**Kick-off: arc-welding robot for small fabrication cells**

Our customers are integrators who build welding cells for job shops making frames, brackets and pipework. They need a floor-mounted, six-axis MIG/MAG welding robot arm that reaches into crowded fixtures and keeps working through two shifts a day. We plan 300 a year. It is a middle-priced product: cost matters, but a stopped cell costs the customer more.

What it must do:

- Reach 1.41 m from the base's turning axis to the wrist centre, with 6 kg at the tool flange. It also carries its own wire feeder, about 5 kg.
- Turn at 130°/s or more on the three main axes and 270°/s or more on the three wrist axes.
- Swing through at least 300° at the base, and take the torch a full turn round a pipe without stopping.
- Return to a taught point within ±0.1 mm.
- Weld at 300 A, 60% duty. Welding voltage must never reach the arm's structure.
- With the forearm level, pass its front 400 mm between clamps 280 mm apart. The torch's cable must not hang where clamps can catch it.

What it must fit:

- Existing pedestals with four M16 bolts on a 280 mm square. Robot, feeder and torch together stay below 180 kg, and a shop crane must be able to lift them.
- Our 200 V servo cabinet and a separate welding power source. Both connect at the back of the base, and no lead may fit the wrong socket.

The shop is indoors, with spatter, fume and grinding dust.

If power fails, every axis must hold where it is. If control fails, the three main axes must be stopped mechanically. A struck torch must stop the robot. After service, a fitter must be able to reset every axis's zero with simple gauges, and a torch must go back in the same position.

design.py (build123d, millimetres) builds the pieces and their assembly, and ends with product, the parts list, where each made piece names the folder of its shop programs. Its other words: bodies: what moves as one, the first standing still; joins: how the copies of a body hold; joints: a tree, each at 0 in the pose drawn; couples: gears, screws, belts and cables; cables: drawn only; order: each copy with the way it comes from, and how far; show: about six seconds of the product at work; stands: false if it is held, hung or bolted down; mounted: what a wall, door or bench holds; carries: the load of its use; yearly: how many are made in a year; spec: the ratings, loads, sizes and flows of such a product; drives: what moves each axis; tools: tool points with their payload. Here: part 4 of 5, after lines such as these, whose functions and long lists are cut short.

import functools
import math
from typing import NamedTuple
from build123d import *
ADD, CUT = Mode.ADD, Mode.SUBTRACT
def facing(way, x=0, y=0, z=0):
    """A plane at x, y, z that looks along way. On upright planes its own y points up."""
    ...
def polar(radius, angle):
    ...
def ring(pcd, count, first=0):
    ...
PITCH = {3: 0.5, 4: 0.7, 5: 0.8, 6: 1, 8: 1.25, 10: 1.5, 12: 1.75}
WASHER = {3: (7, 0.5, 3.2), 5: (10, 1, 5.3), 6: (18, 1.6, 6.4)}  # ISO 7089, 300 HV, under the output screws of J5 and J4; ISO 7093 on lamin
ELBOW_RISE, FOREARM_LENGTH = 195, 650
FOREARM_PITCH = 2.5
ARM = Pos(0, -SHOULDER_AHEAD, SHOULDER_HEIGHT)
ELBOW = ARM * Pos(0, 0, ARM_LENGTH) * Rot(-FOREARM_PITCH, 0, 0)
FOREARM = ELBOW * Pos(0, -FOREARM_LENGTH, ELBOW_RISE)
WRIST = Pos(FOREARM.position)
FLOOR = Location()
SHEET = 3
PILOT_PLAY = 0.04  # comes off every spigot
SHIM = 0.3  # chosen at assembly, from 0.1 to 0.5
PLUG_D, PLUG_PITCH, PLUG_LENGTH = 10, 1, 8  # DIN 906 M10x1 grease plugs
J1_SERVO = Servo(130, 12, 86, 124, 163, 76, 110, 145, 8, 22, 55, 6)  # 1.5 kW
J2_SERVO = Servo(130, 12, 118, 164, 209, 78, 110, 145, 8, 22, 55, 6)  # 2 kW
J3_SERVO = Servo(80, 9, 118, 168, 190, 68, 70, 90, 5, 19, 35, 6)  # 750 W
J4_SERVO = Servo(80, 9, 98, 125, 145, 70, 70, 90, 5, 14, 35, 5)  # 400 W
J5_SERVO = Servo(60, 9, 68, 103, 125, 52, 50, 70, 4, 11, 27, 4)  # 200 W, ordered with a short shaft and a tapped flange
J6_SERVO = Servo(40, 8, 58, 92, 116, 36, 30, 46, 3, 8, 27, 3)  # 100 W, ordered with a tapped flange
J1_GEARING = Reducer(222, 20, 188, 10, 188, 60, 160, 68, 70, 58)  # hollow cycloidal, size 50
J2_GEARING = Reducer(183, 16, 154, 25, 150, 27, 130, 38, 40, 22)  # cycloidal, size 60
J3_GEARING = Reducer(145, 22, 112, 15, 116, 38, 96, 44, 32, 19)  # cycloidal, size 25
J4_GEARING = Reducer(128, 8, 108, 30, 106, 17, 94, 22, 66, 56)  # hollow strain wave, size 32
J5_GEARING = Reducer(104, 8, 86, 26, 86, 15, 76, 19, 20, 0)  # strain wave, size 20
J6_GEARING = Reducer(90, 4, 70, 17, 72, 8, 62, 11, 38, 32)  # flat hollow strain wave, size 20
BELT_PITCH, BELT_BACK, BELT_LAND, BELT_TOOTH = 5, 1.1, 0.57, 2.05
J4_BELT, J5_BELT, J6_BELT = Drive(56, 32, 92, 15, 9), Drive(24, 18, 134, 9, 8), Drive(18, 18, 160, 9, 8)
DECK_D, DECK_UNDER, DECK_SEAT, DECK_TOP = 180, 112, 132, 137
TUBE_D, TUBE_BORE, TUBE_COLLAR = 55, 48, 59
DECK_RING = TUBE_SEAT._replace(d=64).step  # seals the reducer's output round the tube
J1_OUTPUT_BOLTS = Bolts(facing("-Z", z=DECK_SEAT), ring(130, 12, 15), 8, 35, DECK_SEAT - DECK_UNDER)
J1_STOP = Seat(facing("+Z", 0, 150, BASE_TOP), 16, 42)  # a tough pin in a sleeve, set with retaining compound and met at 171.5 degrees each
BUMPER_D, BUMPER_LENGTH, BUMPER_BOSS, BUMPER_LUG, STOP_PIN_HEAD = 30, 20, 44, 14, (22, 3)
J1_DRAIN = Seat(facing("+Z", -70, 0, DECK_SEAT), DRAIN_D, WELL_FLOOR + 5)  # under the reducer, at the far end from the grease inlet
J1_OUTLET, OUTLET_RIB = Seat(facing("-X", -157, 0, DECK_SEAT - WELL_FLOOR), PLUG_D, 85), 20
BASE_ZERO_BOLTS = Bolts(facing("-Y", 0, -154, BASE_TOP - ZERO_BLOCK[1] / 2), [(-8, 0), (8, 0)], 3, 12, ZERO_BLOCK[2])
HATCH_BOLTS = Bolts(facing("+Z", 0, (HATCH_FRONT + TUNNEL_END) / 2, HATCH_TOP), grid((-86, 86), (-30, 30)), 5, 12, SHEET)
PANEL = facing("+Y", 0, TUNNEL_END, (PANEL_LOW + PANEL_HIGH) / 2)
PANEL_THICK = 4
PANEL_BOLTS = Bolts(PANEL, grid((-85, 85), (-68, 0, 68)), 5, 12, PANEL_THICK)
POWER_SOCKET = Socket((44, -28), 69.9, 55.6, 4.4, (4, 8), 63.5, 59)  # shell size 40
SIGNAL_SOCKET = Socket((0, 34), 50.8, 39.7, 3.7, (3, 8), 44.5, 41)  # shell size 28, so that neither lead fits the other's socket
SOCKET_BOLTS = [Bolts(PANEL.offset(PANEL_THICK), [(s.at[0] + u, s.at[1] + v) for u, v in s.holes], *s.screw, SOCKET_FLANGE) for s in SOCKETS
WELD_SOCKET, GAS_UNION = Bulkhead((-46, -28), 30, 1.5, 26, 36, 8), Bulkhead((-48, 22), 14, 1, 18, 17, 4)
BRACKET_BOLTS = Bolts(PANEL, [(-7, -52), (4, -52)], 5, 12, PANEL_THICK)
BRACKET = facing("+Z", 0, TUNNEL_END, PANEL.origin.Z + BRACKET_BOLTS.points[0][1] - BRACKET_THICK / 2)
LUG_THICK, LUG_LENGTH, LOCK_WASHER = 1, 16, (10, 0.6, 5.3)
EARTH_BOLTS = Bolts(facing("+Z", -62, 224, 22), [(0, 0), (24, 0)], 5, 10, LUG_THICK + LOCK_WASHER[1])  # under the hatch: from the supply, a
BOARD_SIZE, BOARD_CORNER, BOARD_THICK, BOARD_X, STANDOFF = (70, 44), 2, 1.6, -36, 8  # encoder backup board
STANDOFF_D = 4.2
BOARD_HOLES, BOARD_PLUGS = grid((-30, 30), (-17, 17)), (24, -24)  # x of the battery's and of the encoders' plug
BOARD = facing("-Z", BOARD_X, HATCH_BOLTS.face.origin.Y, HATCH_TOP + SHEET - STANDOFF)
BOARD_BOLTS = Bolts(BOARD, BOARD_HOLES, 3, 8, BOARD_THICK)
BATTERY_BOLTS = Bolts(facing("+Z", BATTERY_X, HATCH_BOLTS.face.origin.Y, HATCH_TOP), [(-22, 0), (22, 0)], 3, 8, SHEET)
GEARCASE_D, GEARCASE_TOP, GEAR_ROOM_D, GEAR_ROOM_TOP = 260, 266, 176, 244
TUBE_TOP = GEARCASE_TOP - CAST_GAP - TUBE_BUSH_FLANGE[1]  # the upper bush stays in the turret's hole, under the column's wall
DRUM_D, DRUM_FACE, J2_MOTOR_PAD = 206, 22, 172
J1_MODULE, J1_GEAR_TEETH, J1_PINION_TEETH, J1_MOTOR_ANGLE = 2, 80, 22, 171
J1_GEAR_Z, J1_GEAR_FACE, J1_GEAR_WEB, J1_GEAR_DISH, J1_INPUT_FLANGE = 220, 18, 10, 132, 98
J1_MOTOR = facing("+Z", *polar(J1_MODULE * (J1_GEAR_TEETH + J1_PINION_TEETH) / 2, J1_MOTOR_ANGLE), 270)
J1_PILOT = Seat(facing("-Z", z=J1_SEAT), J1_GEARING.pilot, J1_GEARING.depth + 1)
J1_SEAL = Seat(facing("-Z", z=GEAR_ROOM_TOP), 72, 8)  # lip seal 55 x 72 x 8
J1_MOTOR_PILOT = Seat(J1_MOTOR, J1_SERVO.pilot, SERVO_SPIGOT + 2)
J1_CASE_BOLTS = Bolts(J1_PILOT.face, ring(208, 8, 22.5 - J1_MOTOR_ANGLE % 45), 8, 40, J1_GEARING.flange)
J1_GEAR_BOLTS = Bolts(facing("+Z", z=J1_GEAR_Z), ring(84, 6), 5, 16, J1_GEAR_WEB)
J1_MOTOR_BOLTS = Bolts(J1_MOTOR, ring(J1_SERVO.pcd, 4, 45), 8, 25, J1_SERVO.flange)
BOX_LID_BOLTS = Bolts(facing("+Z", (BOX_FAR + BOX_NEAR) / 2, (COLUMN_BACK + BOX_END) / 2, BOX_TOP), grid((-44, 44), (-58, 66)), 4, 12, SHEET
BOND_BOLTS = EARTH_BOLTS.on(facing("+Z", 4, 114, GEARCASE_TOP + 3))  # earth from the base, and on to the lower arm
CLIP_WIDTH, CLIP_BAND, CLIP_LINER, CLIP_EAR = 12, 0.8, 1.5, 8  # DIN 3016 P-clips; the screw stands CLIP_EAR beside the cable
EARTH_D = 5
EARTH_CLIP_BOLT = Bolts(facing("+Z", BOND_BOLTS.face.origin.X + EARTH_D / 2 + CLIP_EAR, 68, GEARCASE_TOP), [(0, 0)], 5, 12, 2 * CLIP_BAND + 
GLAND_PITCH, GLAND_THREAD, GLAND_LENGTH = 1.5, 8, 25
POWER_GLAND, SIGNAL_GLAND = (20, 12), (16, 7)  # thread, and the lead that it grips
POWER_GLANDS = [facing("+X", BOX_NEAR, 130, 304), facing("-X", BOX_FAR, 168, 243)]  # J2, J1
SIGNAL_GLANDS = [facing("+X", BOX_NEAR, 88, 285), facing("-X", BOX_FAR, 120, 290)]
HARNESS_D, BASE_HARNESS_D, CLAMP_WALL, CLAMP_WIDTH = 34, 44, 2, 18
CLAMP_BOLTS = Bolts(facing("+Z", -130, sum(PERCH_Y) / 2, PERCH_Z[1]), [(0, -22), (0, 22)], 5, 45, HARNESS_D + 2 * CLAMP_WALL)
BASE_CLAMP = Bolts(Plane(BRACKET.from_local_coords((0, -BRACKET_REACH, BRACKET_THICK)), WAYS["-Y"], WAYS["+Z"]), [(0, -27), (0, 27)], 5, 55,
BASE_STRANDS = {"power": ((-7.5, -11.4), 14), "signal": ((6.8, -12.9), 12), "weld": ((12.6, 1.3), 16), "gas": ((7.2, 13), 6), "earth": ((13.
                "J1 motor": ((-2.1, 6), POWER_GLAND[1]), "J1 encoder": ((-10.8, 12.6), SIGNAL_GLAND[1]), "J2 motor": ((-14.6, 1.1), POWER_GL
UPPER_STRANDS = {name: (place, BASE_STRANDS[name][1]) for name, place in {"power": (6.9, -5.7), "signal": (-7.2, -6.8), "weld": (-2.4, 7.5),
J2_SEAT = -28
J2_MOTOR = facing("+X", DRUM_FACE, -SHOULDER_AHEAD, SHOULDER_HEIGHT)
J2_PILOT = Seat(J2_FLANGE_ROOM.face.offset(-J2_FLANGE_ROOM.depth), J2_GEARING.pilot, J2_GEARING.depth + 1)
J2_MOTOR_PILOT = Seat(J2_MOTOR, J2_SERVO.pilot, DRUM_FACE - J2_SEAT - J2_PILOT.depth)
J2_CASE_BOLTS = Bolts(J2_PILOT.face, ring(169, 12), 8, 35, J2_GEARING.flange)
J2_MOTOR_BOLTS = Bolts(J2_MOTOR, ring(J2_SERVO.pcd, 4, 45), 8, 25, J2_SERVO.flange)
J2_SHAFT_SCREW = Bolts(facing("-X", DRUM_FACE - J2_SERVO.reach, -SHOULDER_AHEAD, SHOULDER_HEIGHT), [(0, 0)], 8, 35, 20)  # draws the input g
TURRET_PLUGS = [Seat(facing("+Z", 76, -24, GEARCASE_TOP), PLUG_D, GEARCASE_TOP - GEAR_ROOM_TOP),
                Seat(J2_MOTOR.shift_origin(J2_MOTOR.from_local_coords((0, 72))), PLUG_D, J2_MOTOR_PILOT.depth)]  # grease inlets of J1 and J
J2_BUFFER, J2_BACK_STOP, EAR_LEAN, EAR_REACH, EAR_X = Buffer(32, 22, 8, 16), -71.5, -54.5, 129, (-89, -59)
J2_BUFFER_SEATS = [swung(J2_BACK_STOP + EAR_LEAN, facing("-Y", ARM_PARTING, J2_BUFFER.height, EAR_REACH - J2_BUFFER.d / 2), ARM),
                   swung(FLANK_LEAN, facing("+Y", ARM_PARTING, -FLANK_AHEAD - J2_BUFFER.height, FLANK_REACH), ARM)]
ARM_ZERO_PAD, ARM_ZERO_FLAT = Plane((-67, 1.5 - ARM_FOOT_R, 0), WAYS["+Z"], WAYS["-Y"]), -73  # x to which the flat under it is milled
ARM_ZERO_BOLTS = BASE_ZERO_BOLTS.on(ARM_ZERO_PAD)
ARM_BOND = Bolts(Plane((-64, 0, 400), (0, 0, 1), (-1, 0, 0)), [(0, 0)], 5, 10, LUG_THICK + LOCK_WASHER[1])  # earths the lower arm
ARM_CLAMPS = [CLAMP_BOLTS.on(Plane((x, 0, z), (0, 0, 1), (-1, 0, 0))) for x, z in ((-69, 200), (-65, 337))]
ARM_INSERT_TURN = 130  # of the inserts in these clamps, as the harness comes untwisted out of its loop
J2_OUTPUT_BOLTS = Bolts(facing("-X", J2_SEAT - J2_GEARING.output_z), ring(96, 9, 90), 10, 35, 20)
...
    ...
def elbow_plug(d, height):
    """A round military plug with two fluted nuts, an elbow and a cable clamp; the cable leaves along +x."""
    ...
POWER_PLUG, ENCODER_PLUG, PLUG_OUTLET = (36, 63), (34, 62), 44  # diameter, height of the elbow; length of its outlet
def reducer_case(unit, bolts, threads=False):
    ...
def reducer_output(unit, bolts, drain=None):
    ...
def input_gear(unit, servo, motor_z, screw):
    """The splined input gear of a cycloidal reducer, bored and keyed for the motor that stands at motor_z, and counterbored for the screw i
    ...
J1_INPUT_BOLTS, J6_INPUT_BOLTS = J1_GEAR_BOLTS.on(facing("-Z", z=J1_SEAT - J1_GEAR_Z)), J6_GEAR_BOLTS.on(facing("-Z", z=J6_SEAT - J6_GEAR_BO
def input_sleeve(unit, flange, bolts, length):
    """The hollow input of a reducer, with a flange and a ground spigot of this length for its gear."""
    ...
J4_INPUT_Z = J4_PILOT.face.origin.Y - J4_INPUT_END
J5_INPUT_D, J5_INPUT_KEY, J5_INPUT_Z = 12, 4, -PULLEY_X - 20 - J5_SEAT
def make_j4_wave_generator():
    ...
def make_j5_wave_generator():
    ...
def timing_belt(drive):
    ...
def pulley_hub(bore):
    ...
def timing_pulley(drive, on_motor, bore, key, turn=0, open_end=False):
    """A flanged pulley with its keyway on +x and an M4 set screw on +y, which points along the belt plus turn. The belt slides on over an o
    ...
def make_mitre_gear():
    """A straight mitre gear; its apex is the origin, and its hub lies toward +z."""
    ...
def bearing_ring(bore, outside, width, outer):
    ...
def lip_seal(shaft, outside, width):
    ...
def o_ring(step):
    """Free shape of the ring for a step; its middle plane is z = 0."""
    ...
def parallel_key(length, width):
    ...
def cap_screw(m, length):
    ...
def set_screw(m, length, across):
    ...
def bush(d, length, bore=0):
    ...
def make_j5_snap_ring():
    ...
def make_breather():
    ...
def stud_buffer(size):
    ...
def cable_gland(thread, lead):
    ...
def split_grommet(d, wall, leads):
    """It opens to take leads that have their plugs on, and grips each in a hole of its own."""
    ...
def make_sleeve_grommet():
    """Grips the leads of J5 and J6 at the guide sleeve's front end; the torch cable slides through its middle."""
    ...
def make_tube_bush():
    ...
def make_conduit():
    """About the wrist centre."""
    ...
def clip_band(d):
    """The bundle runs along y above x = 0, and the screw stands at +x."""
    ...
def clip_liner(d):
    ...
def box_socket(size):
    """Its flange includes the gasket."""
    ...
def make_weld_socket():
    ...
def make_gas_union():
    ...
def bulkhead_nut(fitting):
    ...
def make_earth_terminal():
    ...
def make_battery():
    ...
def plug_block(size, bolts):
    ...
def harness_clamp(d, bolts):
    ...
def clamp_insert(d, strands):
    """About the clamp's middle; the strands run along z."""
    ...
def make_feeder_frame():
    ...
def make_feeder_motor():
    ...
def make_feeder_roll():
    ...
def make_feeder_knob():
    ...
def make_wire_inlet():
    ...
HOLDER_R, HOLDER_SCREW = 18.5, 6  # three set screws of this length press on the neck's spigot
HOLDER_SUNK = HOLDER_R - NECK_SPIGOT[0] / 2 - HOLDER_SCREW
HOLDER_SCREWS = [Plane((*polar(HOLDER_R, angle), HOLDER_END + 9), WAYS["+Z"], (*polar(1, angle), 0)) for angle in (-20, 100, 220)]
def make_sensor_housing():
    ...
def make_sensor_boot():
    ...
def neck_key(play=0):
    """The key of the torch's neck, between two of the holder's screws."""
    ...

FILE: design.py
def make_torch_holder():
    with BuildPart() as holder:
        turned(hollow([(24, HOLDER_END), (24, HOLDER_END + 3), (37, HOLDER_END + 5), (37, HOLDER_END + 13), (46, HOLDER_END + 15), (46, BOOT_END)], GAS_BORE))
        holes(facing("-Z", z=HOLDER_END), [(0, 0)], NECK_SPIGOT[0], NECK_SPIGOT[1] + 1)
        prism(facing("+Z", z=HOLDER_END), neck_key(PILOT_PLAY), NECK_SPIGOT[1] + 1, mode=CUT)
        for face in HOLDER_SCREWS:
            holes(face, [(0, 0)], 4, HOLDER_R)
    return holder.part


def make_neck_clamp():
    with BuildPart() as clamp:
        under = facing("+Z", z=NECK_CLAMP_END)
        prism(under, disc(23), HOLDER_END - NECK_CLAMP_END, edge=(1, 0))
        lug = under.offset(1).rotated((0, 0, -ADAPTER_TURN))
        prism(lug, span((0, 22), (-6, 6), 2), HOLDER_END - NECK_CLAMP_END - 2)
        screw_heads(Plane(lug.location * facing("-Y", 16, -4.5, 8).location), [(0, 0)], 4)
        prism(facing("+Z", z=HOLDER_END), disc(NECK_SPIGOT[0] - PILOT_PLAY), NECK_SPIGOT[1])
        prism(facing("+Z", z=HOLDER_END), neck_key(), NECK_SPIGOT[1])
        prism(under, disc(GAS_BORE), HOLDER_END - NECK_CLAMP_END + NECK_SPIGOT[1], mode=CUT)
    return clamp.part


def neck_plane(run):
    """The plane across the torch's neck, run beyond the end of its bend."""
    out, down = polar(1, 90 - NECK_BEND)
    y, z = NECK_RADIUS * (1 - down), NECK_CLAMP_END - NECK_STRAIGHT - NECK_RADIUS * out
    return Plane((0, y + run * out, z - run * down), (1, 0, 0), (0, out, -down))


def make_torch_neck():
    with BuildPart() as neck:
        start, bend = facing("-Z", z=NECK_CLAMP_END), NECK_CLAMP_END - NECK_STRAIGHT
        with BuildSketch(mode=Mode.PRIVATE) as tube:
            Circle(NECK_D / 2)
            Circle(GAS_BORE / 2, mode=CUT)
        prism(start, tube.sketch, NECK_STRAIGHT)
        revolve(start.offset(NECK_STRAIGHT) * tube.sketch, Axis((0, NECK_RADIUS, bend), (1, 0, 0)), NECK_BEND)
        prism(neck_plane(0), tube.sketch, NECK_RUN)
    return neck.part


def make_gas_diffuser():
    """The brass collar, the diffuser and the contact tip."""
    c = COLLAR_LENGTH
    with BuildPart() as diffuser:
        turned(hollow([(NOZZLE_D - 1, 0), (NOZZLE_D - 1, c), (NOZZLE_D - 4, c), (NOZZLE_D - 4, c + 20), (11, c + 22), (11, c + 42), (7, c + 44), (5, c + NOZZLE_LENGTH - 2)], WIRE_HOLE))
        prism(Plane.XY, disc(GAS_BORE), c + 36, mode=CUT)
        for way in ("+X", "+Y"):
            holes(facing(way, z=c + 30).offset(6), [(0, 0)], 3.5, 12)
        holes(facing("+X", NOZZLE_D / 2, 0, c / 2), [(0, 0)], 5, 3)  # over the collar's set screw
    return diffuser.part


def make_gas_nozzle():
    with BuildPart() as nozzle:
        turned([(NOZZLE_D - 4, 0), (NOZZLE_D, 0), (NOZZLE_D, 24), (NOZZLE_D + 1, 25), (NOZZLE_D + 1, 30), (NOZZLE_D, 31), (NOZZLE_D, NOZZLE_LENGTH - 14), (NOZZLE_D - 3, NOZZLE_LENGTH), (NOZZLE_D - 6, NOZZLE_LENGTH), (NOZZLE_D - 4, NOZZLE_LENGTH - 14)])
    return nozzle.part


# ---------------------------------------------------------------- Places
def put(frame, plane, turn=0):
    return frame * plane.location * Rot(0, 0, turn)


def flipped(plane):
    return Plane(plane.origin, plane.x_dir, -plane.z_dir)


def belt_plane(driven, motor):
    """On the driven pulley's hub end, with x toward the motor."""
    toward = driven.to_local_coords(motor.origin)
    return Plane(driven.origin, driven.x_dir * toward.X + driven.y_dir * toward.Y, driven.z_dir)


def pulley_places(frame, plane, drive, turn=0):
    """The driven pulley and the motor's pulley, each with its set screw along the belt."""
    return put(frame, plane, turn - 90), put(frame, plane) * Pos(drive.centres, 0, 0) * Rot(0, 0, -90)


def rotor_place(pulley, distance):
    """A shaft that points the way of its pulley, from a face that lies distance behind the hub."""
    return pulley * Pos(0, 0, -distance) * Rot(180, 0, 0)


def pulley_screw(pulley, drive, bore):
    return pulley * facing("+Y", 0, bore / 2 + 6, drive.hub / 2).location


def plug_place(motor, servo, which):
    z, reach = socket_places(servo)[which]
    return motor * Plane((0, reach, z), (1, 0, 0), (0, 1, 0)).location


J1_UNIT, J2_UNIT, J3_UNIT = put(FLOOR, J1_PILOT.face), put(FLOOR, J2_PILOT.face), put(ELBOW, J3_PILOT.face)
J4_UNIT, J5_UNIT, J6_UNIT = put(ELBOW, J4_PILOT.face), put(FOREARM, J5_PILOT.face), put(WRIST, J6_PILOT.face)
J1_CASE, J2_CASE, J3_CASE = put(FLOOR, J1_MOTOR), put(FLOOR, J2_MOTOR), put(ELBOW, J3_MOTOR, 90)
J4_CASE, J5_CASE, J6_CASE = put(ELBOW, J4_MOTOR, 180), put(FOREARM, flipped(J5_MOTOR), 90), put(FOREARM, flipped(J6_MOTOR))
J1_ROTOR = J1_CASE * Rot(0, 0, J1_MOTOR_ANGLE + 180 + 180 / J1_PINION_TEETH)
J1_PINION = J1_ROTOR * Pos(0, 0, J1_GEAR_Z - 1 - J1_MOTOR.origin.Z)
J4_BELT_PLANE = belt_plane(facing("+Y", 0, J4_PULLEY_Y, ELBOW_RISE), J4_MOTOR)
J5_BELT_PLANE, J6_BELT_PLANE = belt_plane(facing("-X", -PULLEY_X), J5_MOTOR), belt_plane(facing("+X", PULLEY_X), J6_MOTOR)
PINION_TURN = 180 / J6_PINION_TEETH
MITRE_TURN = PINION_TURN + 180 / MITRE_TEETH
J6_PULLEY_TURN = MITRE_TURN + FOREARM_PITCH - math.degrees(math.asin(J6_MOTOR_Z / J6_BELT.centres))
J4_PULLEYS, J5_PULLEYS = pulley_places(ELBOW, J4_BELT_PLANE, J4_BELT), pulley_places(FOREARM, J5_BELT_PLANE, J5_BELT)
J6_PULLEYS = pulley_places(FOREARM, J6_BELT_PLANE, J6_BELT, J6_PULLEY_TURN)
J4_SHAFT = J4_PULLEYS[0] * Pos(0, 0, J4_INPUT_END - J4_PULLEY_Y)
J4_SHAFT_SCREWS = J4_SHAFT_BOLTS.on(Plane.XY)
CROSS = put(WRIST, facing("+X", J6_SHAFT_X), MITRE_TURN - 90)
UPRIGHT = WRIST * Pos(J6_SHAFT_X, 0, 0) * Rot(0, 0, PINION_TURN)
TOOL = put(WRIST, TOOL_BOLTS.face, ADAPTER_TURN)
J1_PLUGS = [plug_place(J1_CASE, J1_SERVO, k) * Rot(0, 0, turn) for k, turn in enumerate((90, 70))]
J2_PLUGS = [plug_place(J2_CASE, J2_SERVO, k) for k in (0, 1)]
EARTH_STUDS = [put(frame, bolts.face) * Pos(*place) for frame, bolts in ((FLOOR, EARTH_BOLTS), (FLOOR, BOND_BOLTS), (ARM, ARM_BOND)) for place in bolts.points]
EARTH_LUGS = [stud * Pos(0, 0, LOCK_WASHER[1]) * Rot(0, 0, turn) for stud, turn in zip(EARTH_STUDS, (180, 70, 0, 15, -90))]
BULKHEADS = [put(FLOOR, PANEL.offset(PANEL_THICK)) * Pos(*fitting.at) for fitting in (WELD_SOCKET, GAS_UNION)]
CLIP, EARTH_CLIP = put(ELBOW, CLIP_BOLT.face, -90) * Pos(-CLIP_D / 2 - CLIP_EAR, 0), put(FLOOR, EARTH_CLIP_BOLT.face) * Pos(-EARTH_D / 2 - CLIP_EAR, 0)
SLEEVE_MOUTH = put(FOREARM, facing("-Y", 0, ROOT_FRONT))

GREASE_PLUGS = [put(frame, seat.face) for frame, seats in ((FLOOR, [J1_OUTLET]), (FLOOR, TURRET_PLUGS), (ARM, ARM_OUTLETS), (ELBOW, [ELBOW_PLUG]), (WRIST, [J6_OUTLET])) for seat in seats]
HARNESS_CLAMPS = [put(FLOOR, CLAMP_BOLTS.face), *(put(ARM, clamp.face) for clamp in ARM_CLAMPS)]
HARNESS_INSERTS = [put(HARNESS_CLAMPS[0], facing("+X", z=CLAMP_BOLTS.grip / 2)), *(put(clamp, facing("-X", z=CLAMP_BOLTS.grip / 2), ARM_INSERT_TURN) for clamp in HARNESS_CLAMPS[1:])]
FEEDER_ROLLS = [facing("+X", 18, y, ELBOW_RISE + 4) for y in (118, 156)]

# every set of screws: its link's frame, its body and its pattern
SCREWS = {
    "J1 output": (FLOOR, "base", J1_OUTPUT_BOLTS),
    "hatch": (FLOOR, "base", HATCH_BOLTS),
    "panel": (FLOOR, "base", PANEL_BOLTS),
    "power socket": (FLOOR, "base", SOCKET_BOLTS[0]),
    "signal socket": (FLOOR, "base", SOCKET_BOLTS[1]),
    "earth": (FLOOR, "base", EARTH_BOLTS),
    "base zero block": (FLOOR, "base", BASE_ZERO_BOLTS),
    "board": (FLOOR, "base", BOARD_BOLTS),
    "battery": (FLOOR, "base", BATTERY_BOLTS),
    "bracket": (FLOOR, "base", BRACKET_BOLTS),
    "base clamp": (FLOOR, "base", BASE_CLAMP),
    "J1 case": (FLOOR, "turret", J1_CASE_BOLTS),
    "J1 gear": (FLOOR, "J1 gear", J1_GEAR_BOLTS),
    "J1 motor": (FLOOR, "turret", J1_MOTOR_BOLTS),
    "J2 case": (FLOOR, "turret", J2_CASE_BOLTS),
    "J2 motor": (FLOOR, "turret", J2_MOTOR_BOLTS),
    "harness lid": (FLOOR, "turret", BOX_LID_BOLTS),
    "earth clip": (FLOOR, "turret", EARTH_CLIP_BOLT),
    "bond": (FLOOR, "turret", BOND_BOLTS),
    "harness clamp": (FLOOR, "turret", CLAMP_BOLTS),
    "J2 output": (ARM, "lower arm", J2_OUTPUT_BOLTS),
    "J3 output": (ARM, "lower arm", J3_OUTPUT_BOLTS),
    "stop block": (ARM, "lower arm", STOP_BOLTS),
    "arm zero block": (ARM, "lower arm", ARM_ZERO_BOLTS),
    "arm bond": (ARM, "lower arm", ARM_BOND),
    "lower clamp": (ARM, "lower arm", ARM_CLAMPS[0]),
    "upper clamp": (ARM, "lower arm", ARM_CLAMPS[1]),
    "J3 case": (ELBOW, "elbow", J3_CASE_BOLTS),
    "J3 motor": (ELBOW, "elbow", J3_MOTOR_BOLTS),
    "J4 case": (ELBOW, "elbow", J4_CASE_BOLTS),
    "J4 shaft": (J4_SHAFT, "J4 input", J4_SHAFT_SCREWS),
    "J4 motor": (ELBOW, "elbow", J4_MOTOR_BOLTS),
    "belt lid": (ELBOW, "elbow", BELT_LID_BOLTS),
    "elbow block": (ELBOW, "elbow", ELBOW_JUNCTION_BOLTS),
    "clip": (ELBOW, "elbow", CLIP_BOLT),
    "junction plate": (ELBOW, "elbow", JUNCTION_BOLTS),
    "shelf": (ELBOW, "elbow", SHELF_BOLTS),
    "feeder": (ELBOW, "elbow", FEEDER_BOLTS),
    "J4 output": (FOREARM, "forearm", J4_OUTPUT_BOLTS),
    "J5 case": (FOREARM, "forearm", J5_CASE_BOLTS),
    "zero block": (FOREARM, "forearm", ZERO_BOLTS),
    "J5 motor": (FOREARM, "forearm", J5_MOTOR_BOLTS),
    "J6 motor": (FOREARM, "forearm", J6_MOTOR_BOLTS),
    "J5 plate": (FOREARM, "forearm", J5_PLATE_BOLTS),
    "J6 plate": (FOREARM, "forearm", J6_PLATE_BOLTS),
    "near cover": (FOREARM, "forearm", COVER_BOLTS[1]),
    "far cover": (FOREARM, "forearm", COVER_BOLTS[-1]),
    "fork guard": (FOREARM, "forearm", GUARD_BOLTS),
    "J5 output": (WRIST, "wrist", J5_OUTPUT_BOLTS),
    "trunnion": (WRIST, "wrist", TRUNNION_BOLTS),
    "J6 housing": (WRIST, "wrist", HOUSING_BOLTS),
    "J6 case": (WRIST, "wrist", J6_CASE_BOLTS),
    "J6 filler": (WRIST, "wrist", J6_FILLER),
    "J6 gear": (WRIST, "J6 input", J6_GEAR_BOLTS),
    "J6 output": (WRIST, "flange", J6_OUTPUT_BOLTS),
    "tool": (TOOL, "flange", TOOL_BOLTS.on(Plane.XY)),
    "torch clamp": (TOOL, "flange", CLAMP_SCREW),
    "J2 shaft": (FLOOR, "J2 rotor", J2_SHAFT_SCREW),
    "J3 shaft": (ELBOW, "J3 rotor", J3_SHAFT_SCREW),
}


def screws(m, length):
    return [put(frame, b.face) * Pos(x, y, b.head) * cap_screw(m, length) for frame, _, b in SCREWS.values() if (b.m, b.length) == (m, length) for x, y in b.points]


def washers(m):
    return [put(frame, b.face) * Pos(x, y, b.grip) * bush(*b.washer) for frame, _, b in SCREWS.values() if b.washer == WASHER[m] for x, y in b.points]


def seated_ring(frame, step):
    return put(frame, step.face.offset(-step.depth / 2)) * o_ring(step)


if __name__ == "__main__":
    standoff, plug, terminal, tube_bush, zero_block = bush(STANDOFF_D, STANDOFF, 3), set_screw(PLUG_D, PLUG_LENGTH, 5), make_earth_terminal(), make_tube_bush(), make_zero_block()
    power_gland, signal_gland, j2_buffer, j3_buffer, nut_strip = cable_gland(*POWER_GLAND), cable_gland(*SIGNAL_GLAND), stud_buffer(J2_BUFFER), stud_buffer(J3_BUFFER), make_j4_nut_strip()
    power_plug, encoder_plug, grub, mitre, pin = elbow_plug(*POWER_PLUG), elbow_plug(*ENCODER_PLUG), set_screw(4, 6, 2), make_mitre_gear(), bush(PIN_D, 18)
    small_inner, small_outer, saddle = bearing_ring(*CROSS_RACE, False), bearing_ring(*CROSS_RACE, True), harness_clamp(HARNESS_D, CLAMP_BOLTS)
    assembly = Compound(children=[
        make_base(),  # Base-1
        Pos(0, 0, DECK_UNDER) * make_cable_tube(),  # Cable tube-1
        *[put(FLOOR, mouth) * tube_bush for mouth in (facing("-Z", z=DECK_UNDER + TUBE_PROFILE[0][1]), facing("+Z", z=TUBE_TOP))],  # Tube bush
        put(FLOOR, PANEL) * make_connector_plate(),  # Connector plate-1
        put(FLOOR, PANEL) * Pos(*POWER_SOCKET.at, PANEL_THICK) * box_socket(POWER_SOCKET),  # Power socket-1
        put(FLOOR, PANEL) * Pos(*SIGNAL_SOCKET.at, PANEL_THICK) * box_socket(SIGNAL_SOCKET),  # Base socket-1
        BULKHEADS[0] * make_weld_socket(),  # Weld socket-1
        BULKHEADS[0] * Pos(0, 0, -PANEL_THICK) * bulkhead_nut(WELD_SOCKET),  # Weld socket nut-1
        BULKHEADS[1] * make_gas_union(),  # Gas union-1
        BULKHEADS[1] * Pos(0, 0, -PANEL_THICK) * bulkhead_nut(GAS_UNION),  # Gas union nut-1
        put(FLOOR, BRACKET) * make_clamp_bracket(),  # Clamp bracket-1
        put(FLOOR, BASE_CLAMP.face) * harness_clamp(BASE_HARNESS_D, BASE_CLAMP),  # Base clamp-1
        put(FLOOR, BASE_CLAMP.face) * facing("+X", z=BASE_CLAMP.grip / 2).location * clamp_insert(BASE_HARNESS_D, BASE_STRANDS),  # Base clamp insert-1
        *[place * terminal for place in EARTH_LUGS],  # Earth terminal
        *[stud * bush(*LOCK_WASHER) for stud in EARTH_STUDS],  # Toothed washer
        put(FLOOR, HATCH_BOLTS.face) * make_hatch_lid(),  # Hatch lid-1
        *[put(FLOOR, BOARD) * Pos(x, y, -STANDOFF) * standoff for x, y in BOARD_HOLES],  # Standoff
        put(FLOOR, BOARD) * make_backup_board(),  # Backup board-1
        put(FLOOR, BATTERY_BOLTS.face) * make_battery(),  # Battery pack-1
        put(FLOOR, J1_STOP.face) * make_j1_stop_pin(),  # J1 stop pin-1
        put(FLOOR, J1_STOP.face) * bush(BUMPER_D, BUMPER_LENGTH, J1_STOP.d),  # J1 bumper-1
        *[put(FLOOR, seat) * j2_buffer for seat in J2_BUFFER_SEATS],  # J2 buffer
        *[put(ELBOW, seat) * j3_buffer for seat in J3_BUFFER_SEATS],  # J3 buffer
        seated_ring(FLOOR, DECK_RING),  # Deck O-ring-1
        seated_ring(FLOOR, J1_DRAIN.step),  # Drain O-ring-1
        seated_ring(FLOOR, J1_PILOT.step),  # J1 O-ring-1
        seated_ring(FLOOR, J2_PILOT.step),  # J2 O-ring-1
        *[seated_ring(FLOOR, pilot.step) for pilot in (J1_MOTOR_PILOT, J2_MOTOR_PILOT)],  # Motor O-ring
        seated_ring(ELBOW, J3_PILOT.step),  # J3 O-ring-1
        seated_ring(ELBOW, J3_MOTOR_PILOT.step),  # J3 motor O-ring-1
        *[seated_ring(ARM, step) for step in ARM_RINGS],  # Arm O-ring
        seated_ring(WRIST, J6_PILOT.step),  # J6 O-ring-1
        J1_UNIT * reducer_case(J1_GEARING, J1_CASE_BOLTS),  # J1 reducer case-1
        J1_UNIT * reducer_output(J1_GEARING, J1_OUTPUT_BOLTS, drain=(J1_DRAIN.face.origin.X, 0)),  # J1 reducer output-1
        J1_UNIT * input_sleeve(J1_GEARING, J1_INPUT_FLANGE, J1_INPUT_BOLTS, J1_GEAR_WEB - 1),  # J1 reducer input-1
        put(FLOOR, J1_GEAR_BOLTS.face) * make_j1_gear(),  # J1 gear-1
        make_turret(),  # Turret-1
        Pos(0, 0, GEAR_ROOM_TOP + J1_SEAL.depth) * Rot(180, 0, 0) * lip_seal(TUBE_D, J1_SEAL.d, J1_SEAL.depth),  # J1 seal-1
        J1_CASE * servo_stator(J1_SERVO),  # J1 motor stator-1
        J1_CASE * servo_brake(J1_SERVO),  # J1 motor brake-1
        J1_CASE * servo_encoder(J1_SERVO),  # J1 motor encoder-1
        J1_ROTOR * servo_rotor(J1_SERVO),  # J1 motor rotor-1
        J1_PINION * make_j1_pinion(),  # J1 pinion-1
        put(J1_PINION, J1_PINION_SCREW.face) * set_screw(J1_PINION_SCREW.m, J1_PINION_SCREW.length, 3),  # Set screw M6-1
        J1_PLUGS[0] * power_plug,  # J1 motor power plug-1
        J1_PLUGS[1] * encoder_plug,  # J1 motor encoder plug-1
        J2_UNIT * reducer_case(J2_GEARING, J2_CASE_BOLTS),  # J2 reducer case-1
        J2_UNIT * reducer_output(J2_GEARING, J2_OUTPUT_BOLTS, drain=(0, 0)),  # J2 reducer output-1
        J2_UNIT * Rot(0, 0, 180) * input_gear(J2_GEARING, J2_SERVO, J2_SEAT - DRUM_FACE, J2_SHAFT_SCREW),  # J2 reducer input-1
        J2_CASE * servo_stator(J2_SERVO),  # J2 motor stator-1
        J2_CASE * servo_brake(J2_SERVO),  # J2 motor brake-1
        J2_CASE * servo_encoder(J2_SERVO),  # J2 motor encoder-1
        J2_CASE * servo_rotor(J2_SERVO, J2_SHAFT_SCREW),  # J2 motor rotor-1
        J2_PLUGS[0] * power_plug,  # J2 motor power plug-1
        J2_PLUGS[1] * encoder_plug,  # J2 motor encoder plug-1
        *[place * plug for place in GREASE_PLUGS],  # Grease plug
        *[put(FLOOR, face) * power_gland for face in POWER_GLANDS],  # Power gland
        *[put(FLOOR, face) * signal_gland for face in SIGNAL_GLANDS],  # Cable gland
        EARTH_CLIP * clip_band(EARTH_D),  # Earth clip band-1
        EARTH_CLIP * clip_liner(EARTH_D),  # Earth clip liner-1
        put(FLOOR, BOX_LID_BOLTS.face) * make_harness_lid(),  # Harness lid-1
        *[place * saddle for place in HARNESS_CLAMPS],  # Harness clamp
        *[place * clamp_insert(HARNESS_D, UPPER_STRANDS) for place in HARNESS_INSERTS],  # Harness clamp insert
        ARM * make_lower_arm(),  # Lower arm-1
        put(ARM, STOP_BOLTS.face) * make_stop_block(),  # Stop block-1
        J3_UNIT * reducer_case(J3_GEARING, J3_CASE_BOLTS),  # J3 reducer case-1
        put(ARM, J3_OUTPUT_BOLTS.face.offset(-J3_GEARING.output_z)) * reducer_output(J3_GEARING, J3_OUTPUT_BOLTS, drain=(0, 0)),  # J3 reducer output-1
        J3_UNIT * Rot(0, 0, 90) * input_gear(J3_GEARING, J3_SERVO, J3_SEAT - J3_MOTOR.origin.X, J3_SHAFT_SCREW),  # J3 reducer input-1
        ELBOW * make_elbow(),  # Elbow-1
        J3_CASE * servo_stator(J3_SERVO),  # J3 motor stator-1
        J3_CASE * servo_brake(J3_SERVO),  # J3 motor brake-1
        J3_CASE * servo_encoder(J3_SERVO),  # J3 motor encoder-1
        J3_CASE * servo_rotor(J3_SERVO, J3_SHAFT_SCREW),  # J3 motor rotor-1
        J4_UNIT * reducer_case(J4_GEARING, J4_CASE_BOLTS),  # J4 reducer case-1
        J4_UNIT * reducer_output(J4_GEARING, J4_OUTPUT_BOLTS),  # J4 reducer output-1
        J4_SHAFT * Pos(0, 0, J4_INPUT_Z) * Rot(180, 0, 0) * make_j4_wave_generator(),  # J4 reducer input-1
        J4_SHAFT * make_j4_drive_shaft(),  # J4 drive shaft-1
        put(J4_SHAFT, facing("+X", J4_PULLEY_BORE / 2 - J4_KEYSEAT[3], 0, J4_KEYSEAT[0]), 90) * parallel_key(*J4_KEYSEAT[1:3]),  # Key 3x3x16-1
        J4_SHAFT * Pos(0, 0, J4_JOURNAL) * bearing_ring(*J4_RACE, False),  # J4 bearing inner-1
        J4_SHAFT * Pos(0, 0, J4_JOURNAL) * bearing_ring(*J4_RACE, True),  # J4 bearing outer-1
        J4_PULLEYS[0] * timing_pulley(J4_BELT, False, J4_PULLEY_BORE, 3, open_end=True),  # J4 pulley-1
        J4_PULLEYS[1] * timing_pulley(J4_BELT, True, J4_SERVO.shaft, J4_SERVO.key),  # J4 motor pulley-1
        put(ELBOW, J4_BELT_PLANE) * timing_belt(J4_BELT),  # J4 belt-1
        J4_CASE * servo_stator(J4_SERVO),  # J4 motor stator-1
        J4_CASE * servo_brake(J4_SERVO),  # J4 motor brake-1
        J4_CASE * servo_encoder(J4_SERVO),  # J4 motor encoder-1
        rotor_place(J4_PULLEYS[1], J4_PULLEY_Y - BELT_CASE_Y[0]) * servo_rotor(J4_SERVO),  # J4 motor rotor-1
        *[put(ELBOW, J4_MOTOR_BOLTS.face, turn) * Pos(0, NUT_STRIP_HALF, -NUT_STRIP[2]) * nut_strip for turn in (0, 180)],  # J4 nut strip
        put(ELBOW, BELT_LID_BOLTS.face) * make_belt_lid(),  # Belt lid-1
        put(ELBOW, BREATHER.face) * make_breather(),  # Breather-1
        put(ELBOW, ELBOW_JUNCTION_BOLTS.face) * plug_block(ELBOW_JUNCTION, ELBOW_JUNCTION_BOLTS),  # Elbow plug block-1
        put(ELBOW, JUNCTION_BOLTS.face) * make_junction_gasket(),  # Junction gasket-1
        *[put(ELBOW, JUNCTION_BOLTS.face) * Pos(*place) * bush(*GASKET_SPACER) for place in JUNCTION_BOLTS.points],  # Gasket spacer
        put(ELBOW, JUNCTION_PLATE) * make_junction_plate(),  # Junction plate-1
        put(ELBOW, JUNCTION_PLATE) * Pos(*GROMMETS[0], SHEET) * split_grommet(GROMMET_D, SHEET, GROMMET_LEADS[0]),  # Grommet-1
        put(ELBOW, JUNCTION_PLATE) * Pos(*GROMMETS[1], SHEET) * split_grommet(GROMMET_D, SHEET, GROMMET_LEADS[1]),  # Rear grommet-1
        put(ELBOW, HARNESS_PORT.face) * split_grommet(HARNESS_PORT.d, ELBOW_WEB, PORT_LEADS),  # Port grommet-1
        CLIP * clip_band(CLIP_D),  # Clip band-1
        CLIP * clip_liner(CLIP_D),  # Clip liner-1
        ELBOW * Pos(0, 0, LEDGE_Z[1]) * make_feeder_shelf(),  # Feeder shelf-1
        ELBOW * make_feeder_frame(),  # Feeder frame-1
        ELBOW * make_feeder_motor(),  # Feeder motor-1
        put(ELBOW, FEEDER_ROLLS[0]) * make_feeder_roll(),  # Feeder front roll-1
        put(ELBOW, FEEDER_ROLLS[1]) * make_feeder_roll(),  # Feeder rear roll-1
        ELBOW * Pos(28, 186, FEEDER_PLATE[3] + 8) * make_feeder_knob(),  # Feeder knob-1
        put(ELBOW, facing("+Y", 22, FEEDER_PLATE[1] + 8, 202)) * make_wire_inlet(),  # Wire inlet-1

        FOREARM * make_forearm(),  # Forearm-1
        put(FOREARM, facing("+Y", 0, ROOT_FRONT)) * make_guide_sleeve(),  # Guide sleeve-1
        SLEEVE_MOUTH * make_sleeve_grommet(),  # Sleeve grommet-1
        *[place * zero_block for place in (put(FOREARM, ZERO_PAD), put(ARM, ARM_ZERO_PAD), put(FLOOR, BASE_ZERO_BOLTS.face))],  # Zero block
        J5_UNIT * reducer_case(J5_GEARING, J5_CASE_BOLTS, threads=True),  # J5 reducer case-1
        put(WRIST, J5_PILOT.face) * reducer_output(J5_GEARING, J5_OUTPUT_BOLTS),  # J5 reducer output-1
        rotor_place(J5_PULLEYS[0], PULLEY_X + J5_SEAT) * make_j5_wave_generator(),  # J5 reducer input-1
        J5_PULLEYS[0] * timing_pulley(J5_BELT, False, J5_INPUT_D, J5_INPUT_KEY),  # J5 pulley-1
        J5_PULLEYS[1] * timing_pulley(J5_BELT, True, J5_SERVO.shaft, J5_SERVO.key),  # J5 motor pulley-1
        put(FOREARM, J5_BELT_PLANE) * timing_belt(J5_BELT),  # J5 belt-1
        put(FOREARM, J5_MOTOR) * make_j5_motor_plate(),  # J5 motor plate-1
        J5_CASE * servo_stator(J5_SERVO, threads=True),  # J5 motor stator-1
        J5_CASE * servo_brake(J5_SERVO),  # J5 motor brake-1
        J5_CASE * servo_encoder(J5_SERVO),  # J5 motor encoder-1
        rotor_place(J5_PULLEYS[1], PULLEY_X - TINE_FLOOR) * servo_rotor(J5_SERVO),  # J5 motor rotor-1
        J6_PULLEYS[0] * timing_pulley(J6_BELT, False, WRIST_SHAFT_D, 3, J6_PULLEY_TURN),  # J6 pulley-1
        J6_PULLEYS[1] * timing_pulley(J6_BELT, True, J6_SERVO.shaft, J6_SERVO.key),  # J6 motor pulley-1
        put(FOREARM, J6_BELT_PLANE) * timing_belt(J6_BELT),  # J6 belt-1
        put(FOREARM, J6_MOTOR) * make_j6_motor_plate(),  # J6 motor plate-1
        J6_CASE * servo_stator(J6_SERVO, threads=True),  # J6 motor stator-1
        J6_CASE * servo_brake(J6_SERVO),  # J6 motor brake-1
        J6_CASE * servo_encoder(J6_SERVO),  # J6 motor encoder-1
        rotor_place(J6_PULLEYS[1], PULLEY_X - TINE_FLOOR) * servo_rotor(J6_SERVO),  # J6 motor rotor-1
        pulley_screw(J4_PULLEYS[0], J4_BELT, J4_PULLEY_BORE) * grub,  # Set screw M4-1
        pulley_screw(J4_PULLEYS[1], J4_BELT, J4_SERVO.shaft) * grub,  # Set screw M4-2
        pulley_screw(J5_PULLEYS[0], J5_BELT, J5_INPUT_D) * grub,  # Set screw M4-3
        pulley_screw(J5_PULLEYS[1], J5_BELT, J5_SERVO.shaft) * grub,  # Set screw M4-4
        pulley_screw(J6_PULLEYS[0], J6_BELT, WRIST_SHAFT_D) * grub,  # Set screw M4-5
        pulley_screw(J6_PULLEYS[1], J6_BELT, J6_SERVO.shaft) * grub,  # Set screw M4-6
        put(FOREARM, COVER_BOLTS[1].face) * make_near_cover(),  # Near cover-1
        put(FOREARM, COVER_BOLTS[-1].face) * make_far_cover(),  # Far cover-1
        put(FOREARM, GUARD_BOLTS.face) * make_fork_guard(),  # Fork guard-1
        WRIST * make_wrist(),  # Wrist-1
        WRIST * Pos(LINER_SEAT.face.origin) * make_wrist_liner(),  # Wrist liner-1
        put(WRIST, LINER_RECESS.face) * lip_seal(J6_GEARING.input, J6_SEAL.d, J6_SEAL.depth),  # J6 seal-1
        WRIST * make_conduit(),  # Conduit-1
        put(WRIST, TRUNNION_PILOT.face) * make_trunnion(),  # Trunnion-1
        put(WRIST, J5_BEARING.face.offset(-J5_RACE[2])) * bearing_ring(*J5_RACE, False),  # J5 bearing inner-1
        put(WRIST, J5_BEARING.face.offset(-J5_RACE[2])) * bearing_ring(*J5_RACE, True),  # J5 bearing outer-1
        put(WRIST, TRUNNION_PILOT.face.offset(TRUNNION_GROOVE[1] - J5_SNAP_RING[1])) * make_j5_snap_ring(),  # J5 snap ring-1
        CROSS * make_cross_shaft(),  # Cross shaft-1
        *[CROSS * Pos(0, 0, z) * small_inner for z in (MITRE_BACK, PULLEY_X - J6_SHAFT_X - 6)],  # Cross bearing inner
        *[CROSS * Pos(0, 0, z) * small_outer for z in (MITRE_BACK, PULLEY_X - J6_SHAFT_X - 6)],  # Cross bearing outer
        put(CROSS, facing("+X", WRIST_SHAFT_D / 2 - CROSS_KEYSEAT[3], 0, CROSS_KEYSEAT[0]), 90) * parallel_key(*CROSS_KEYSEAT[1:3]),  # Key 3x3x10-1
        *[place * mitre for place in (CROSS, UPRIGHT * Rot(180, 0, 0))],  # Mitre gear
        *[put(place, facing("+X", -9, 0, MITRE_PIN)) * pin for place in (CROSS, UPRIGHT * Rot(180, 0, 0))],  # Mitre pin
        UPRIGHT * make_pinion_shaft(),  # Pinion shaft-1
        UPRIGHT * Pos(0, 0, PINION_NECK) * bearing_ring(*HEAD_RACE, False),  # Head bearing inner-1
        UPRIGHT * Pos(0, 0, PINION_NECK) * bearing_ring(*HEAD_RACE, True),  # Head bearing outer-1
        UPRIGHT * Pos(0, 0, PINION_NECK + HEAD_RACE[2]) * bush(*MITRE_SPACER),  # Mitre spacer-1
        UPRIGHT * Pos(0, 0, PINION_TAIL) * bearing_ring(*TAIL_RACE, False),  # Tail bearing inner-1
        UPRIGHT * Pos(0, 0, PINION_TAIL) * bearing_ring(*TAIL_RACE, True),  # Tail bearing outer-1
        UPRIGHT * Pos(0, 0, PINION_TAIL - SHIM) * bush(*TAIL_SHIM),  # Tail shim-1
        WRIST * make_j6_housing(),  # J6 housing-1
        WRIST * Pos(*HOUSING_DOWEL, WRIST_UNDER + HOUSING_DOWEL_PROUD - HOUSING_DOWEL_LENGTH) * bush(DOWEL_D, HOUSING_DOWEL_LENGTH),  # Housing dowel-1
        J6_UNIT * reducer_case(J6_GEARING, J6_CASE_BOLTS),  # J6 reducer case-1
        J6_UNIT * reducer_output(J6_GEARING, J6_OUTPUT_BOLTS),  # J6 reducer output-1
        J6_UNIT * input_sleeve(J6_GEARING, J6_INPUT_FLANGE, J6_INPUT_BOLTS, J6_SLEEVE_END - J6_GEAR_BOLTS.face.origin.Z),  # J6 reducer input-1
        WRIST * Pos(0, 0, FLANGE_FACE) * Rot(0, 0, -ADAPTER_TURN) * make_tool_flange(),  # Tool flange-1
        put(WRIST, facing("-Z", z=J6_GEAR_Z[1])) * make_j6_gear(),  # J6 gear-1
        TOOL * Pos(*TOOL_DOWEL, DOWEL_PROUD - DOWEL_LENGTH) * bush(DOWEL_D, DOWEL_LENGTH),  # Tool dowel-1
        TOOL * make_torch_clamp(),  # Torch clamp-1
        WRIST * make_sensor_housing(),  # Collision sensor-1
        WRIST * make_sensor_boot(),  # Sensor boot-1
        WRIST * make_torch_holder(),  # Torch holder-1
        WRIST * make_neck_clamp(),  # Neck clamp-1
        WRIST * make_torch_neck(),  # Torch neck-1
        put(WRIST, neck_plane(NECK_RUN)) * make_gas_diffuser(),  # Contact tip-1
        put(WRIST, neck_plane(NECK_RUN + COLLAR_LENGTH)) * make_gas_nozzle(),  # Gas nozzle-1
        put(WRIST, HOLDER_SCREWS[0].offset(-HOLDER_SUNK)) * grub,  # Set screw M4-7
        put(WRIST, HOLDER_SCREWS[1].offset(-HOLDER_SUNK)) * grub,  # Set screw M4-8
        put(WRIST, HOLDER_SCREWS[2].offset(-HOLDER_SUNK)) * grub,  # Set screw M4-9
        *washers(3),  # Washer M3
        *washers(5),  # Washer M5
        *washers(6),  # Washer M6
        *screws(3, 8),  # Screw M3x8
        *screws(3, 10),  # Screw M3x10
        *screws(3, 12),  # Screw M3x12
        *screws(3, 16),  # Screw M3x16
        *screws(4, 8),  # Screw M4x8
        *screws(4, 10),  # Screw M4x10
        *screws(4, 12),  # Screw M4x12
        *screws(4, 16),  # Screw M4x16
        *screws(4, 20),  # Screw M4x20
        *screws(4, 30),  # Screw M4x30
        *screws(4, 35),  # Screw M4x35
        *screws(5, 10),  # Screw M5x10
        *screws(5, 12),  # Screw M5x12
        *screws(5, 16),  # Screw M5x16
        *screws(5, 20),  # Screw M5x20
        *screws(5, 25),  # Screw M5x25
        *screws(5, 45),  # Screw M5x45
        *screws(5, 55),  # Screw M5x55
        *screws(6, 20),  # Screw M6x20
        *screws(6, 35),  # Screw M6x35
        *screws(6, 55),  # Screw M6x55
        *screws(8, 25),  # Screw M8x25
        *screws(8, 30),  # Screw M8x30
        *screws(8, 35),  # Screw M8x35
        *screws(8, 40),  # Screw M8x40
        *screws(10, 35),  # Screw M10x35
    ])


# ---------------------------------------------------------------- Product
def copies(*names):
    return [name if name[0] == "@" or name[-1].isdigit() and "-" in name[-3:] else f"{name}-1" for name in names]


def numbered(name, places):
    return [f"{name}-{k + 1}" for k in range(len(places))]


def fastener_copies(sets, piece_of):
    """The names of the copies that belong to these sets of screws."""
    found, count = [], {}
    for name, (_, _, b) in SCREWS.items():
        piece = piece_of(b)
        first = count.get(piece, 0)
        count[piece] = first + len(b.points)
        found += [f"{piece}-{k + 1}" for k in range(first, count[piece])] * (name in sets and piece is not None)
    return found


def screw_copies(*sets):
    return fastener_copies(sets, lambda b: f"Screw M{b.m}x{b.length}")


def washer_copies(*sets):
    return fastener_copies(sets, lambda b: f"Washer M{b.m}" if any(b.washer) else None)


def point(frame, *local):
    return [round(v, 3) for v in (frame * Pos(*local)).position]


def way(frame, *local):
    return [round(v, 5) for v in ((frame * Pos(*local)).position - frame.position).normalized()]


def threads(face, points, m, depth, pitch=None, male=False):
    ends = lambda x, y: [[round(v, 3) for v in face.from_local_coords((x, y, z))] for z in (0, -depth)]
    return [{"male": male, "d": m, "pitch": pitch or PITCH[m], "from": ends(x, y)[0], "to": ends(x, y)[1]} for x, y in points]


def tapped_for(bolts):
    return threads(bolts.face, bolts.points, bolts.m, bolts.thread)


def made(name, material, finish):
    return {name: {"folder": name.lower().replace(" ", "_"), "material": material, "finish": finish}}


def bought(name, what, finish, grams, material="steel", **more):
    return {name: {"bought": what, "material": material, "finish": finish, "grams": grams, **more}}


def servo_pieces(axis, servo, what, grams, screw=None):
    what = f"AC servo motor {what}, 200 V, 24 V brake, absolute encoder"
    flange = {"threads": threads(facing("-Z"), ring(servo.pcd, 4, 45), servo.m, 8)} if servo.frame < 80 else {}
    shaft = {"threads": tapped_for(screw.on(shaft_end(servo)))} if screw else {}
    parts = [("stator", "black paint", 0.56, flange), ("brake", "black paint", 0.18, {}), ("encoder", "dark grey paint" if axis == "J3" else "black paint", 0.06, {}), ("rotor", "bright steel", 0.2, shaft)]
    pieces = {k: v for part, finish, share, more in parts for k, v in bought(f"{axis} motor {part}", what, finish, round(grams * share), **more).items()}
    for plug in ("power", "encoder") * (servo.frame > 100):
        pieces |= bought(f"{axis} motor {plug} plug", what, "#2b2d24 paint", 110, "aluminium")
    return pieces


def reducer_pieces(axis, unit, what, grams, bolts, finish="blackened steel", gear=None, case=None):
    """bolts, gear and case: the screws that go into its output, its input and its case."""
    in_case = {"threads": threads(facing("-Z"), case.points, case.m, unit.flange)} if case else {}
    return (bought(f"{axis} reducer case", what, finish, grams[0], "alloy steel", **in_case)
            | bought(f"{axis} reducer output", what, "bright steel", grams[1], "alloy steel", threads=tapped_for(bolts.on(Plane.XY.offset(unit.output_z))))
            | bought(f"{axis} reducer input", what, "bright steel", grams[2], "alloy steel", **({"threads": tapped_for(gear)} if gear else {})))


def buffer_piece(name, size, grams):
    what = f"stop buffer {size.d} x {size.height}, polyurethane 90 Shore A bonded on a steel plate with an M{size.m}x{size.stud} stud"
    return bought(name, what, "black rubber", grams, "TPU", threads=threads(Plane.XY, ONE, size.m, size.stud, male=True))


def gland_piece(name, size, grips, grams):
    return bought(name, f"cable gland M{size[0]}x{GLAND_PITCH}, for {grips} mm", "black plastic", grams, "PA6", threads=threads(Plane.XY, ONE, size[0], GLAND_THREAD, GLAND_PITCH, True))


def clip_pieces(name, d, grams):
    what = f"rubber-lined steel clip DIN 3016, {d} mm, band {CLIP_WIDTH} wide, for M5"
    return bought(f"{name} band", what, "zinc steel", grams[0]) | bought(f"{name} liner", what, "black rubber", grams[1], "rubber", flexible=True)


def belt_pieces(axis, drive, bores, grams):
    pieces = bought(f"{axis} belt", f"timing belt HTD 5M, {drive.width} wide, endless, {drive.teeth * BELT_PITCH} long, {drive.teeth} teeth", "black rubber", 25, "rubber", flexible=True)
    for name, teeth, bore, mass in zip(("pulley", "motor pulley"), drive, bores, grams):
        screw = threads(facing("+Y", 0, pulley_hub(bore) / 2, drive.hub / 2), [(0, 0)], 4, (pulley_hub(bore) - bore) / 2)
        pieces |= bought(f"{axis} {name}", f"timing pulley HTD 5M, {teeth} teeth, {drive.width} mm belt, bore {bore}, keyway", "aluminium", mass, "aluminium 6061", threads=screw)
    return pieces


def bulkhead_pieces(name, fitting, what, finish, material, grams):
    body, nut = threads(Plane.XY, ONE, fitting.d, PANEL_THICK + fitting.nut + 4, fitting.pitch, True), threads(Plane.XY, ONE, fitting.d, fitting.nut, fitting.pitch)
    return bought(name, what, finish, grams[0], material, threads=body) | bought(f"{name} nut", f"lock nut M{fitting.d}x{fitting.pitch}", finish, grams[1], material, threads=nut)


def bearing_pieces(name, what, grams=None):
    if grams is None:
        return {f"{name} {side}": {"bought": what} for side in ("inner", "outer")}
    return bought(f"{name} inner", what, "ground steel", round(0.4 * grams), "bearing steel") | bought(f"{name} outer", what, "ground steel", round(0.6 * grams), "bearing steel")


RED, BLACK = "#e8321c paint", "black paint"
CAST_ALUMINIUM, SHEET_STEEL, GEAR_STEEL, INSULATOR = "aluminium A356", "mild steel S235", "case-hardening steel 16MnCr5", "phenolic laminate"
FEEDER, SENSOR, TORCH = "robot MIG feed unit, 24 V 80 W motor, with gas valve", "torch collision sensor, hollow, 24 V contact, with its torch holder (keyed 16 mm bore, three M4 set screws) and rotary cable socket (350 A, gas, two signal ways) insulated from the housing", "MIG torch neck 350 A, air cooled, 32 deg, with a keyed 16 mm spigot"
ONE = [(0, 0)]
PIECES = (
    made("Base", "cast iron", BLACK)
    | made("Turret", CAST_ALUMINIUM, RED)
    | made("Lower arm", "ductile iron", RED)
    | made("Elbow", CAST_ALUMINIUM, RED)
    | made("Forearm", CAST_ALUMINIUM, RED)
    | made("Wrist", CAST_ALUMINIUM, RED)
    | made("Near cover", CAST_ALUMINIUM, BLACK)
    | made("Far cover", CAST_ALUMINIUM, BLACK)
    | made("Connector plate", SHEET_STEEL, "zinc steel")
    | made("Hatch lid", SHEET_STEEL, BLACK)
    | made("Harness lid", SHEET_STEEL, "dark grey paint")
    | made("Junction plate", SHEET_STEEL, BLACK)
    | made("Belt lid", "aluminium 5052-H32", RED)
    | made("Feeder shelf", INSULATOR, "black plastic")
    | made("J5 motor plate", SHEET_STEEL, "zinc steel")
    | made("J6 motor plate", SHEET_STEEL, "zinc steel")
    | made("Backup board", "FR4", "green plastic")
    | made("Cable tube", "steel C45", "bright steel")
    | made("J1 gear", GEAR_STEEL, "bright steel")
    | made("J1 pinion", GEAR_STEEL, "bright steel")
    | made("J4 drive shaft", "aluminium 7075-T6", "aluminium")
    | made("Guide sleeve", "PA12", "white plastic")
    | made("Wrist liner", "aluminium 6061-T6", "aluminium")
    | made("Trunnion", "steel C45", "bright steel")
    | made("Cross shaft", "steel C45", "bright steel")
    | made("Pinion shaft", GEAR_STEEL, "bright steel")
    | made("J6 gear", GEAR_STEEL, "bright steel")
    | made("Tool flange", "alloy steel 42CrMo4", "blackened steel")
    | made("Torch clamp", "aluminium 7075-T6", "black")
    | made("J6 housing", "aluminium 6061-T6", BLACK)
    | made("Stop block", "steel C45", "blackened steel")
    | made("Zero block", "steel C45", "blackened steel")
    | made("Clamp bracket", "aluminium 5052-H32", "aluminium")
    | made("J1 stop pin", "alloy steel 42CrMo4", "blackened steel")
    | made("J4 nut strip", SHEET_STEEL, "zinc steel")
    | made("Fork guard", "aluminium 5052-H32", BLACK)
    | made("Junction gasket", "foam", "black rubber")
    | servo_pieces("J1", J1_SERVO, "130 frame, 1.5 kW, 4.8 N m, oil-sealed shaft", 7400)
    | servo_pieces("J2", J2_SERVO, "130 frame, 2 kW, 6.4 N m, oil-sealed shaft", 9600, J2_SHAFT_SCREW)
    | servo_pieces("J3", J3_SERVO, "80 frame, 750 W, 2.4 N m, oil-sealed shaft", 3400, J3_SHAFT_SCREW)
    | servo_pieces("J4", J4_SERVO, "80 frame, 400 W, 1.3 N m", 2400)
    | servo_pieces("J5", J5_SERVO, "60 frame, 200 W, 0.64 N m", 1300)
    | servo_pieces("J6", J6_SERVO, "40 frame, 100 W, 0.32 N m, 6,000 rpm at most", 700)
    | reducer_pieces("J1", J1_GEARING, "cycloidal reducer, hollow unit 50, 32.5 to 1, 490 N m", (7600, 5800, 1200), J1_OUTPUT_BOLTS, gear=J1_INPUT_BOLTS)
    | reducer_pieces("J2", J2_GEARING, "cycloidal reducer, unit 60, 121 to 1, 600 N m", (4900, 3400, 600), J2_OUTPUT_BOLTS)
    | reducer_pieces("J3", J3_GEARING, "cycloidal reducer, unit 25, 107.67 to 1, 245 N m", (2300, 1750, 350), J3_OUTPUT_BOLTS)
    | reducer_pieces("J4", J4_GEARING, "strain wave reducer, large-bore hollow unit 32, 50 to 1, 39 N m", (1300, 550, 450), J4_OUTPUT_BOLTS, gear=J4_SHAFT_BOLTS.on(facing("-Z", z=J4_INPUT_Z)))
    | reducer_pieces("J5", J5_GEARING, "strain wave reducer, shaft unit 20, 50 to 1, 25 N m", (830, 520, 150), J5_OUTPUT_BOLTS, RED, case=J5_CASE_BOLTS)
    | reducer_pieces("J6", J6_GEARING, "strain wave reducer, flat large-bore hollow unit 20, 30 to 1, 15 N m", (440, 130, 160), J6_OUTPUT_BOLTS, gear=J6_INPUT_BOLTS)
    | belt_pieces("J4", J4_BELT, (J4_PULLEY_BORE, J4_SERVO.shaft), (190, 105))
    | belt_pieces("J5", J5_BELT, (J5_INPUT_D, J5_SERVO.shaft), (40, 22))
    | belt_pieces("J6", J6_BELT, (WRIST_SHAFT_D, J6_SERVO.shaft), (23, 23))
    | bearing_pieces("J4 bearing", "ball bearing 6813-2RS, 65 x 85 x 10", 130)
    | bearing_pieces("J5 bearing", "ball bearing 6812-2RS, 60 x 78 x 10", 105)
    | bearing_pieces("Cross bearing", "ball bearing 6900-2RS, 10 x 22 x 6", 10)
    | bearing_pieces("Head bearing", "BEARING 6200")
    | bearing_pieces("Tail bearing", "BEARING 688")
    | bought("J1 seal", "rotary shaft seal 55 x 72 x 8, type A, nbr", "black rubber", 22, "rubber NBR")
    | bought("J6 seal", "rotary shaft seal 38 x 50 x 5, type A, nbr", "black rubber", 8, "rubber NBR")
    | bought("J5 snap ring", "snap ring SW 60, a circlip without lugs for a 60 mm shaft, 1.5 thick", "blackened steel", 5, "spring steel", flexible=True)
    | bought("Gasket spacer", "spacer sleeve 4.3 x 7 x 2", "zinc steel", 0.4)
    | bought("Mitre spacer", "spacer ring 10 x 14 x 4, ground", "bright steel", 2.3)
    | bought("Mitre gear", "mitre gear, module 1.25, 20 teeth, bore 10, hardened", "blackened steel", 26, "hardened steel")
    | bought("Mitre pin", "spring pin ISO8752 3 x 18", "blackened steel", 1, "spring steel")
    | bought("Key 3x3x16", "parallel key DIN6885 A 3 x 3 x 16, steel C45", "bright steel", 1.08)
    | bought("Key 3x3x10", "parallel key DIN6885 A 3 x 3 x 10, steel C45", "bright steel", 0.65)
    | bought("Grease plug", "taper screw plug DIN906 M10x1, steel, hexagon socket 5", "blackened steel", 4, threads=threads(Plane.XY, ONE, PLUG_D, PLUG_LENGTH, PLUG_PITCH, True))
    | bought("Breather", "breather plug M10x1", "black plastic", 6, "PA6", threads=threads(Plane.XY, ONE, PLUG_D, PLUG_LENGTH, PLUG_PITCH, True))
    | gland_piece("Cable gland", SIGNAL_GLAND, "5 to 10", 9)
    | gland_piece("Power gland", POWER_GLAND, "8 to 13", 12)
    | bought("Grommet", "split grommet for a 26 mm hole in 3 mm sheet, for two cables of 8 mm and two of 6 mm", "black rubber", 4, "rubber")
    | bought("Rear grommet", "split grommet for a 26 mm hole in 3 mm sheet, for two cables of 10 mm and one of 7 mm", "black rubber", 3.6, "rubber")
    | bought("Sleeve grommet", "split sealing insert for a 50 mm bore, for one cable of 24 mm and two of 10 mm", "black rubber", 23, "rubber")
    | bought("Port grommet", "split grommet for a 36 mm hole in a 14 mm wall, for cables of 14 and 12 mm", "black rubber", 16, "rubber")
    | bought("Tube bush", "push-in edge bush for a 48 mm tube, bore 44, rounded mouth", "black plastic", 6, "PA6")
    | bought("Conduit", "corrugated conduit NW 23, PA12, 90 long", "black plastic", 13, "PA12", flexible=True)
    | clip_pieces("Clip", CLIP_D, (8.5, 2.3))
    | clip_pieces("Earth clip", EARTH_D, (3.4, 0.4))
    | bought("J1 bumper", "tube spring 30 x 16 x 20, polyurethane 90 Shore A", "black rubber", 12, "TPU")
    | buffer_piece("J2 buffer", J2_BUFFER, 38)
    | buffer_piece("J3 buffer", J3_BUFFER, 15)
    | bought("Tail shim", "bearing shim 13 x 15.8 x 0.3", "bright steel", 0.15)
    | bought("Power socket", "keyed box socket MIL-DTL-5015, insert 40-9, 1 contact of 46 A, 22 of 23 A and 24 of 13 A, 500 V", "zinc steel", 220, "aluminium")
    | bought("Base socket", "keyed box socket MIL-DTL-5015, insert 28-21, 37 contacts of 13 A", "zinc steel", 110, "aluminium")
    | bulkhead_pieces("Weld socket", WELD_SOCKET, "insulated welding panel socket 50-70, 400 A at 60 %", "black plastic", "PA6", (110, 5))
    | bulkhead_pieces("Gas union", GAS_UNION, "push-in bulkhead union M14x1, 6 mm tube, 10 bar", "nickel", "brass", (24, 3))
    | bought("Earth terminal", "ring terminal M5, 6 mm2", "tin", 1, "copper")
    | bought("Toothed washer", "toothed lock washer DIN6798 A 5.3", "zinc steel", 0.2, "spring steel")
    | bought("Battery pack", "lithium thionyl chloride pack 3.6 V 5.4 Ah, fused, in a case with M3 brass inserts", "blue plastic", 55, "ABS", threads=tapped_for(BATTERY_BOLTS.on(Plane.XY)))
    | bought("Elbow plug block", "keyed plug block, 48 ways, 250 V 16 A", "grey plastic", 60, "PA6")
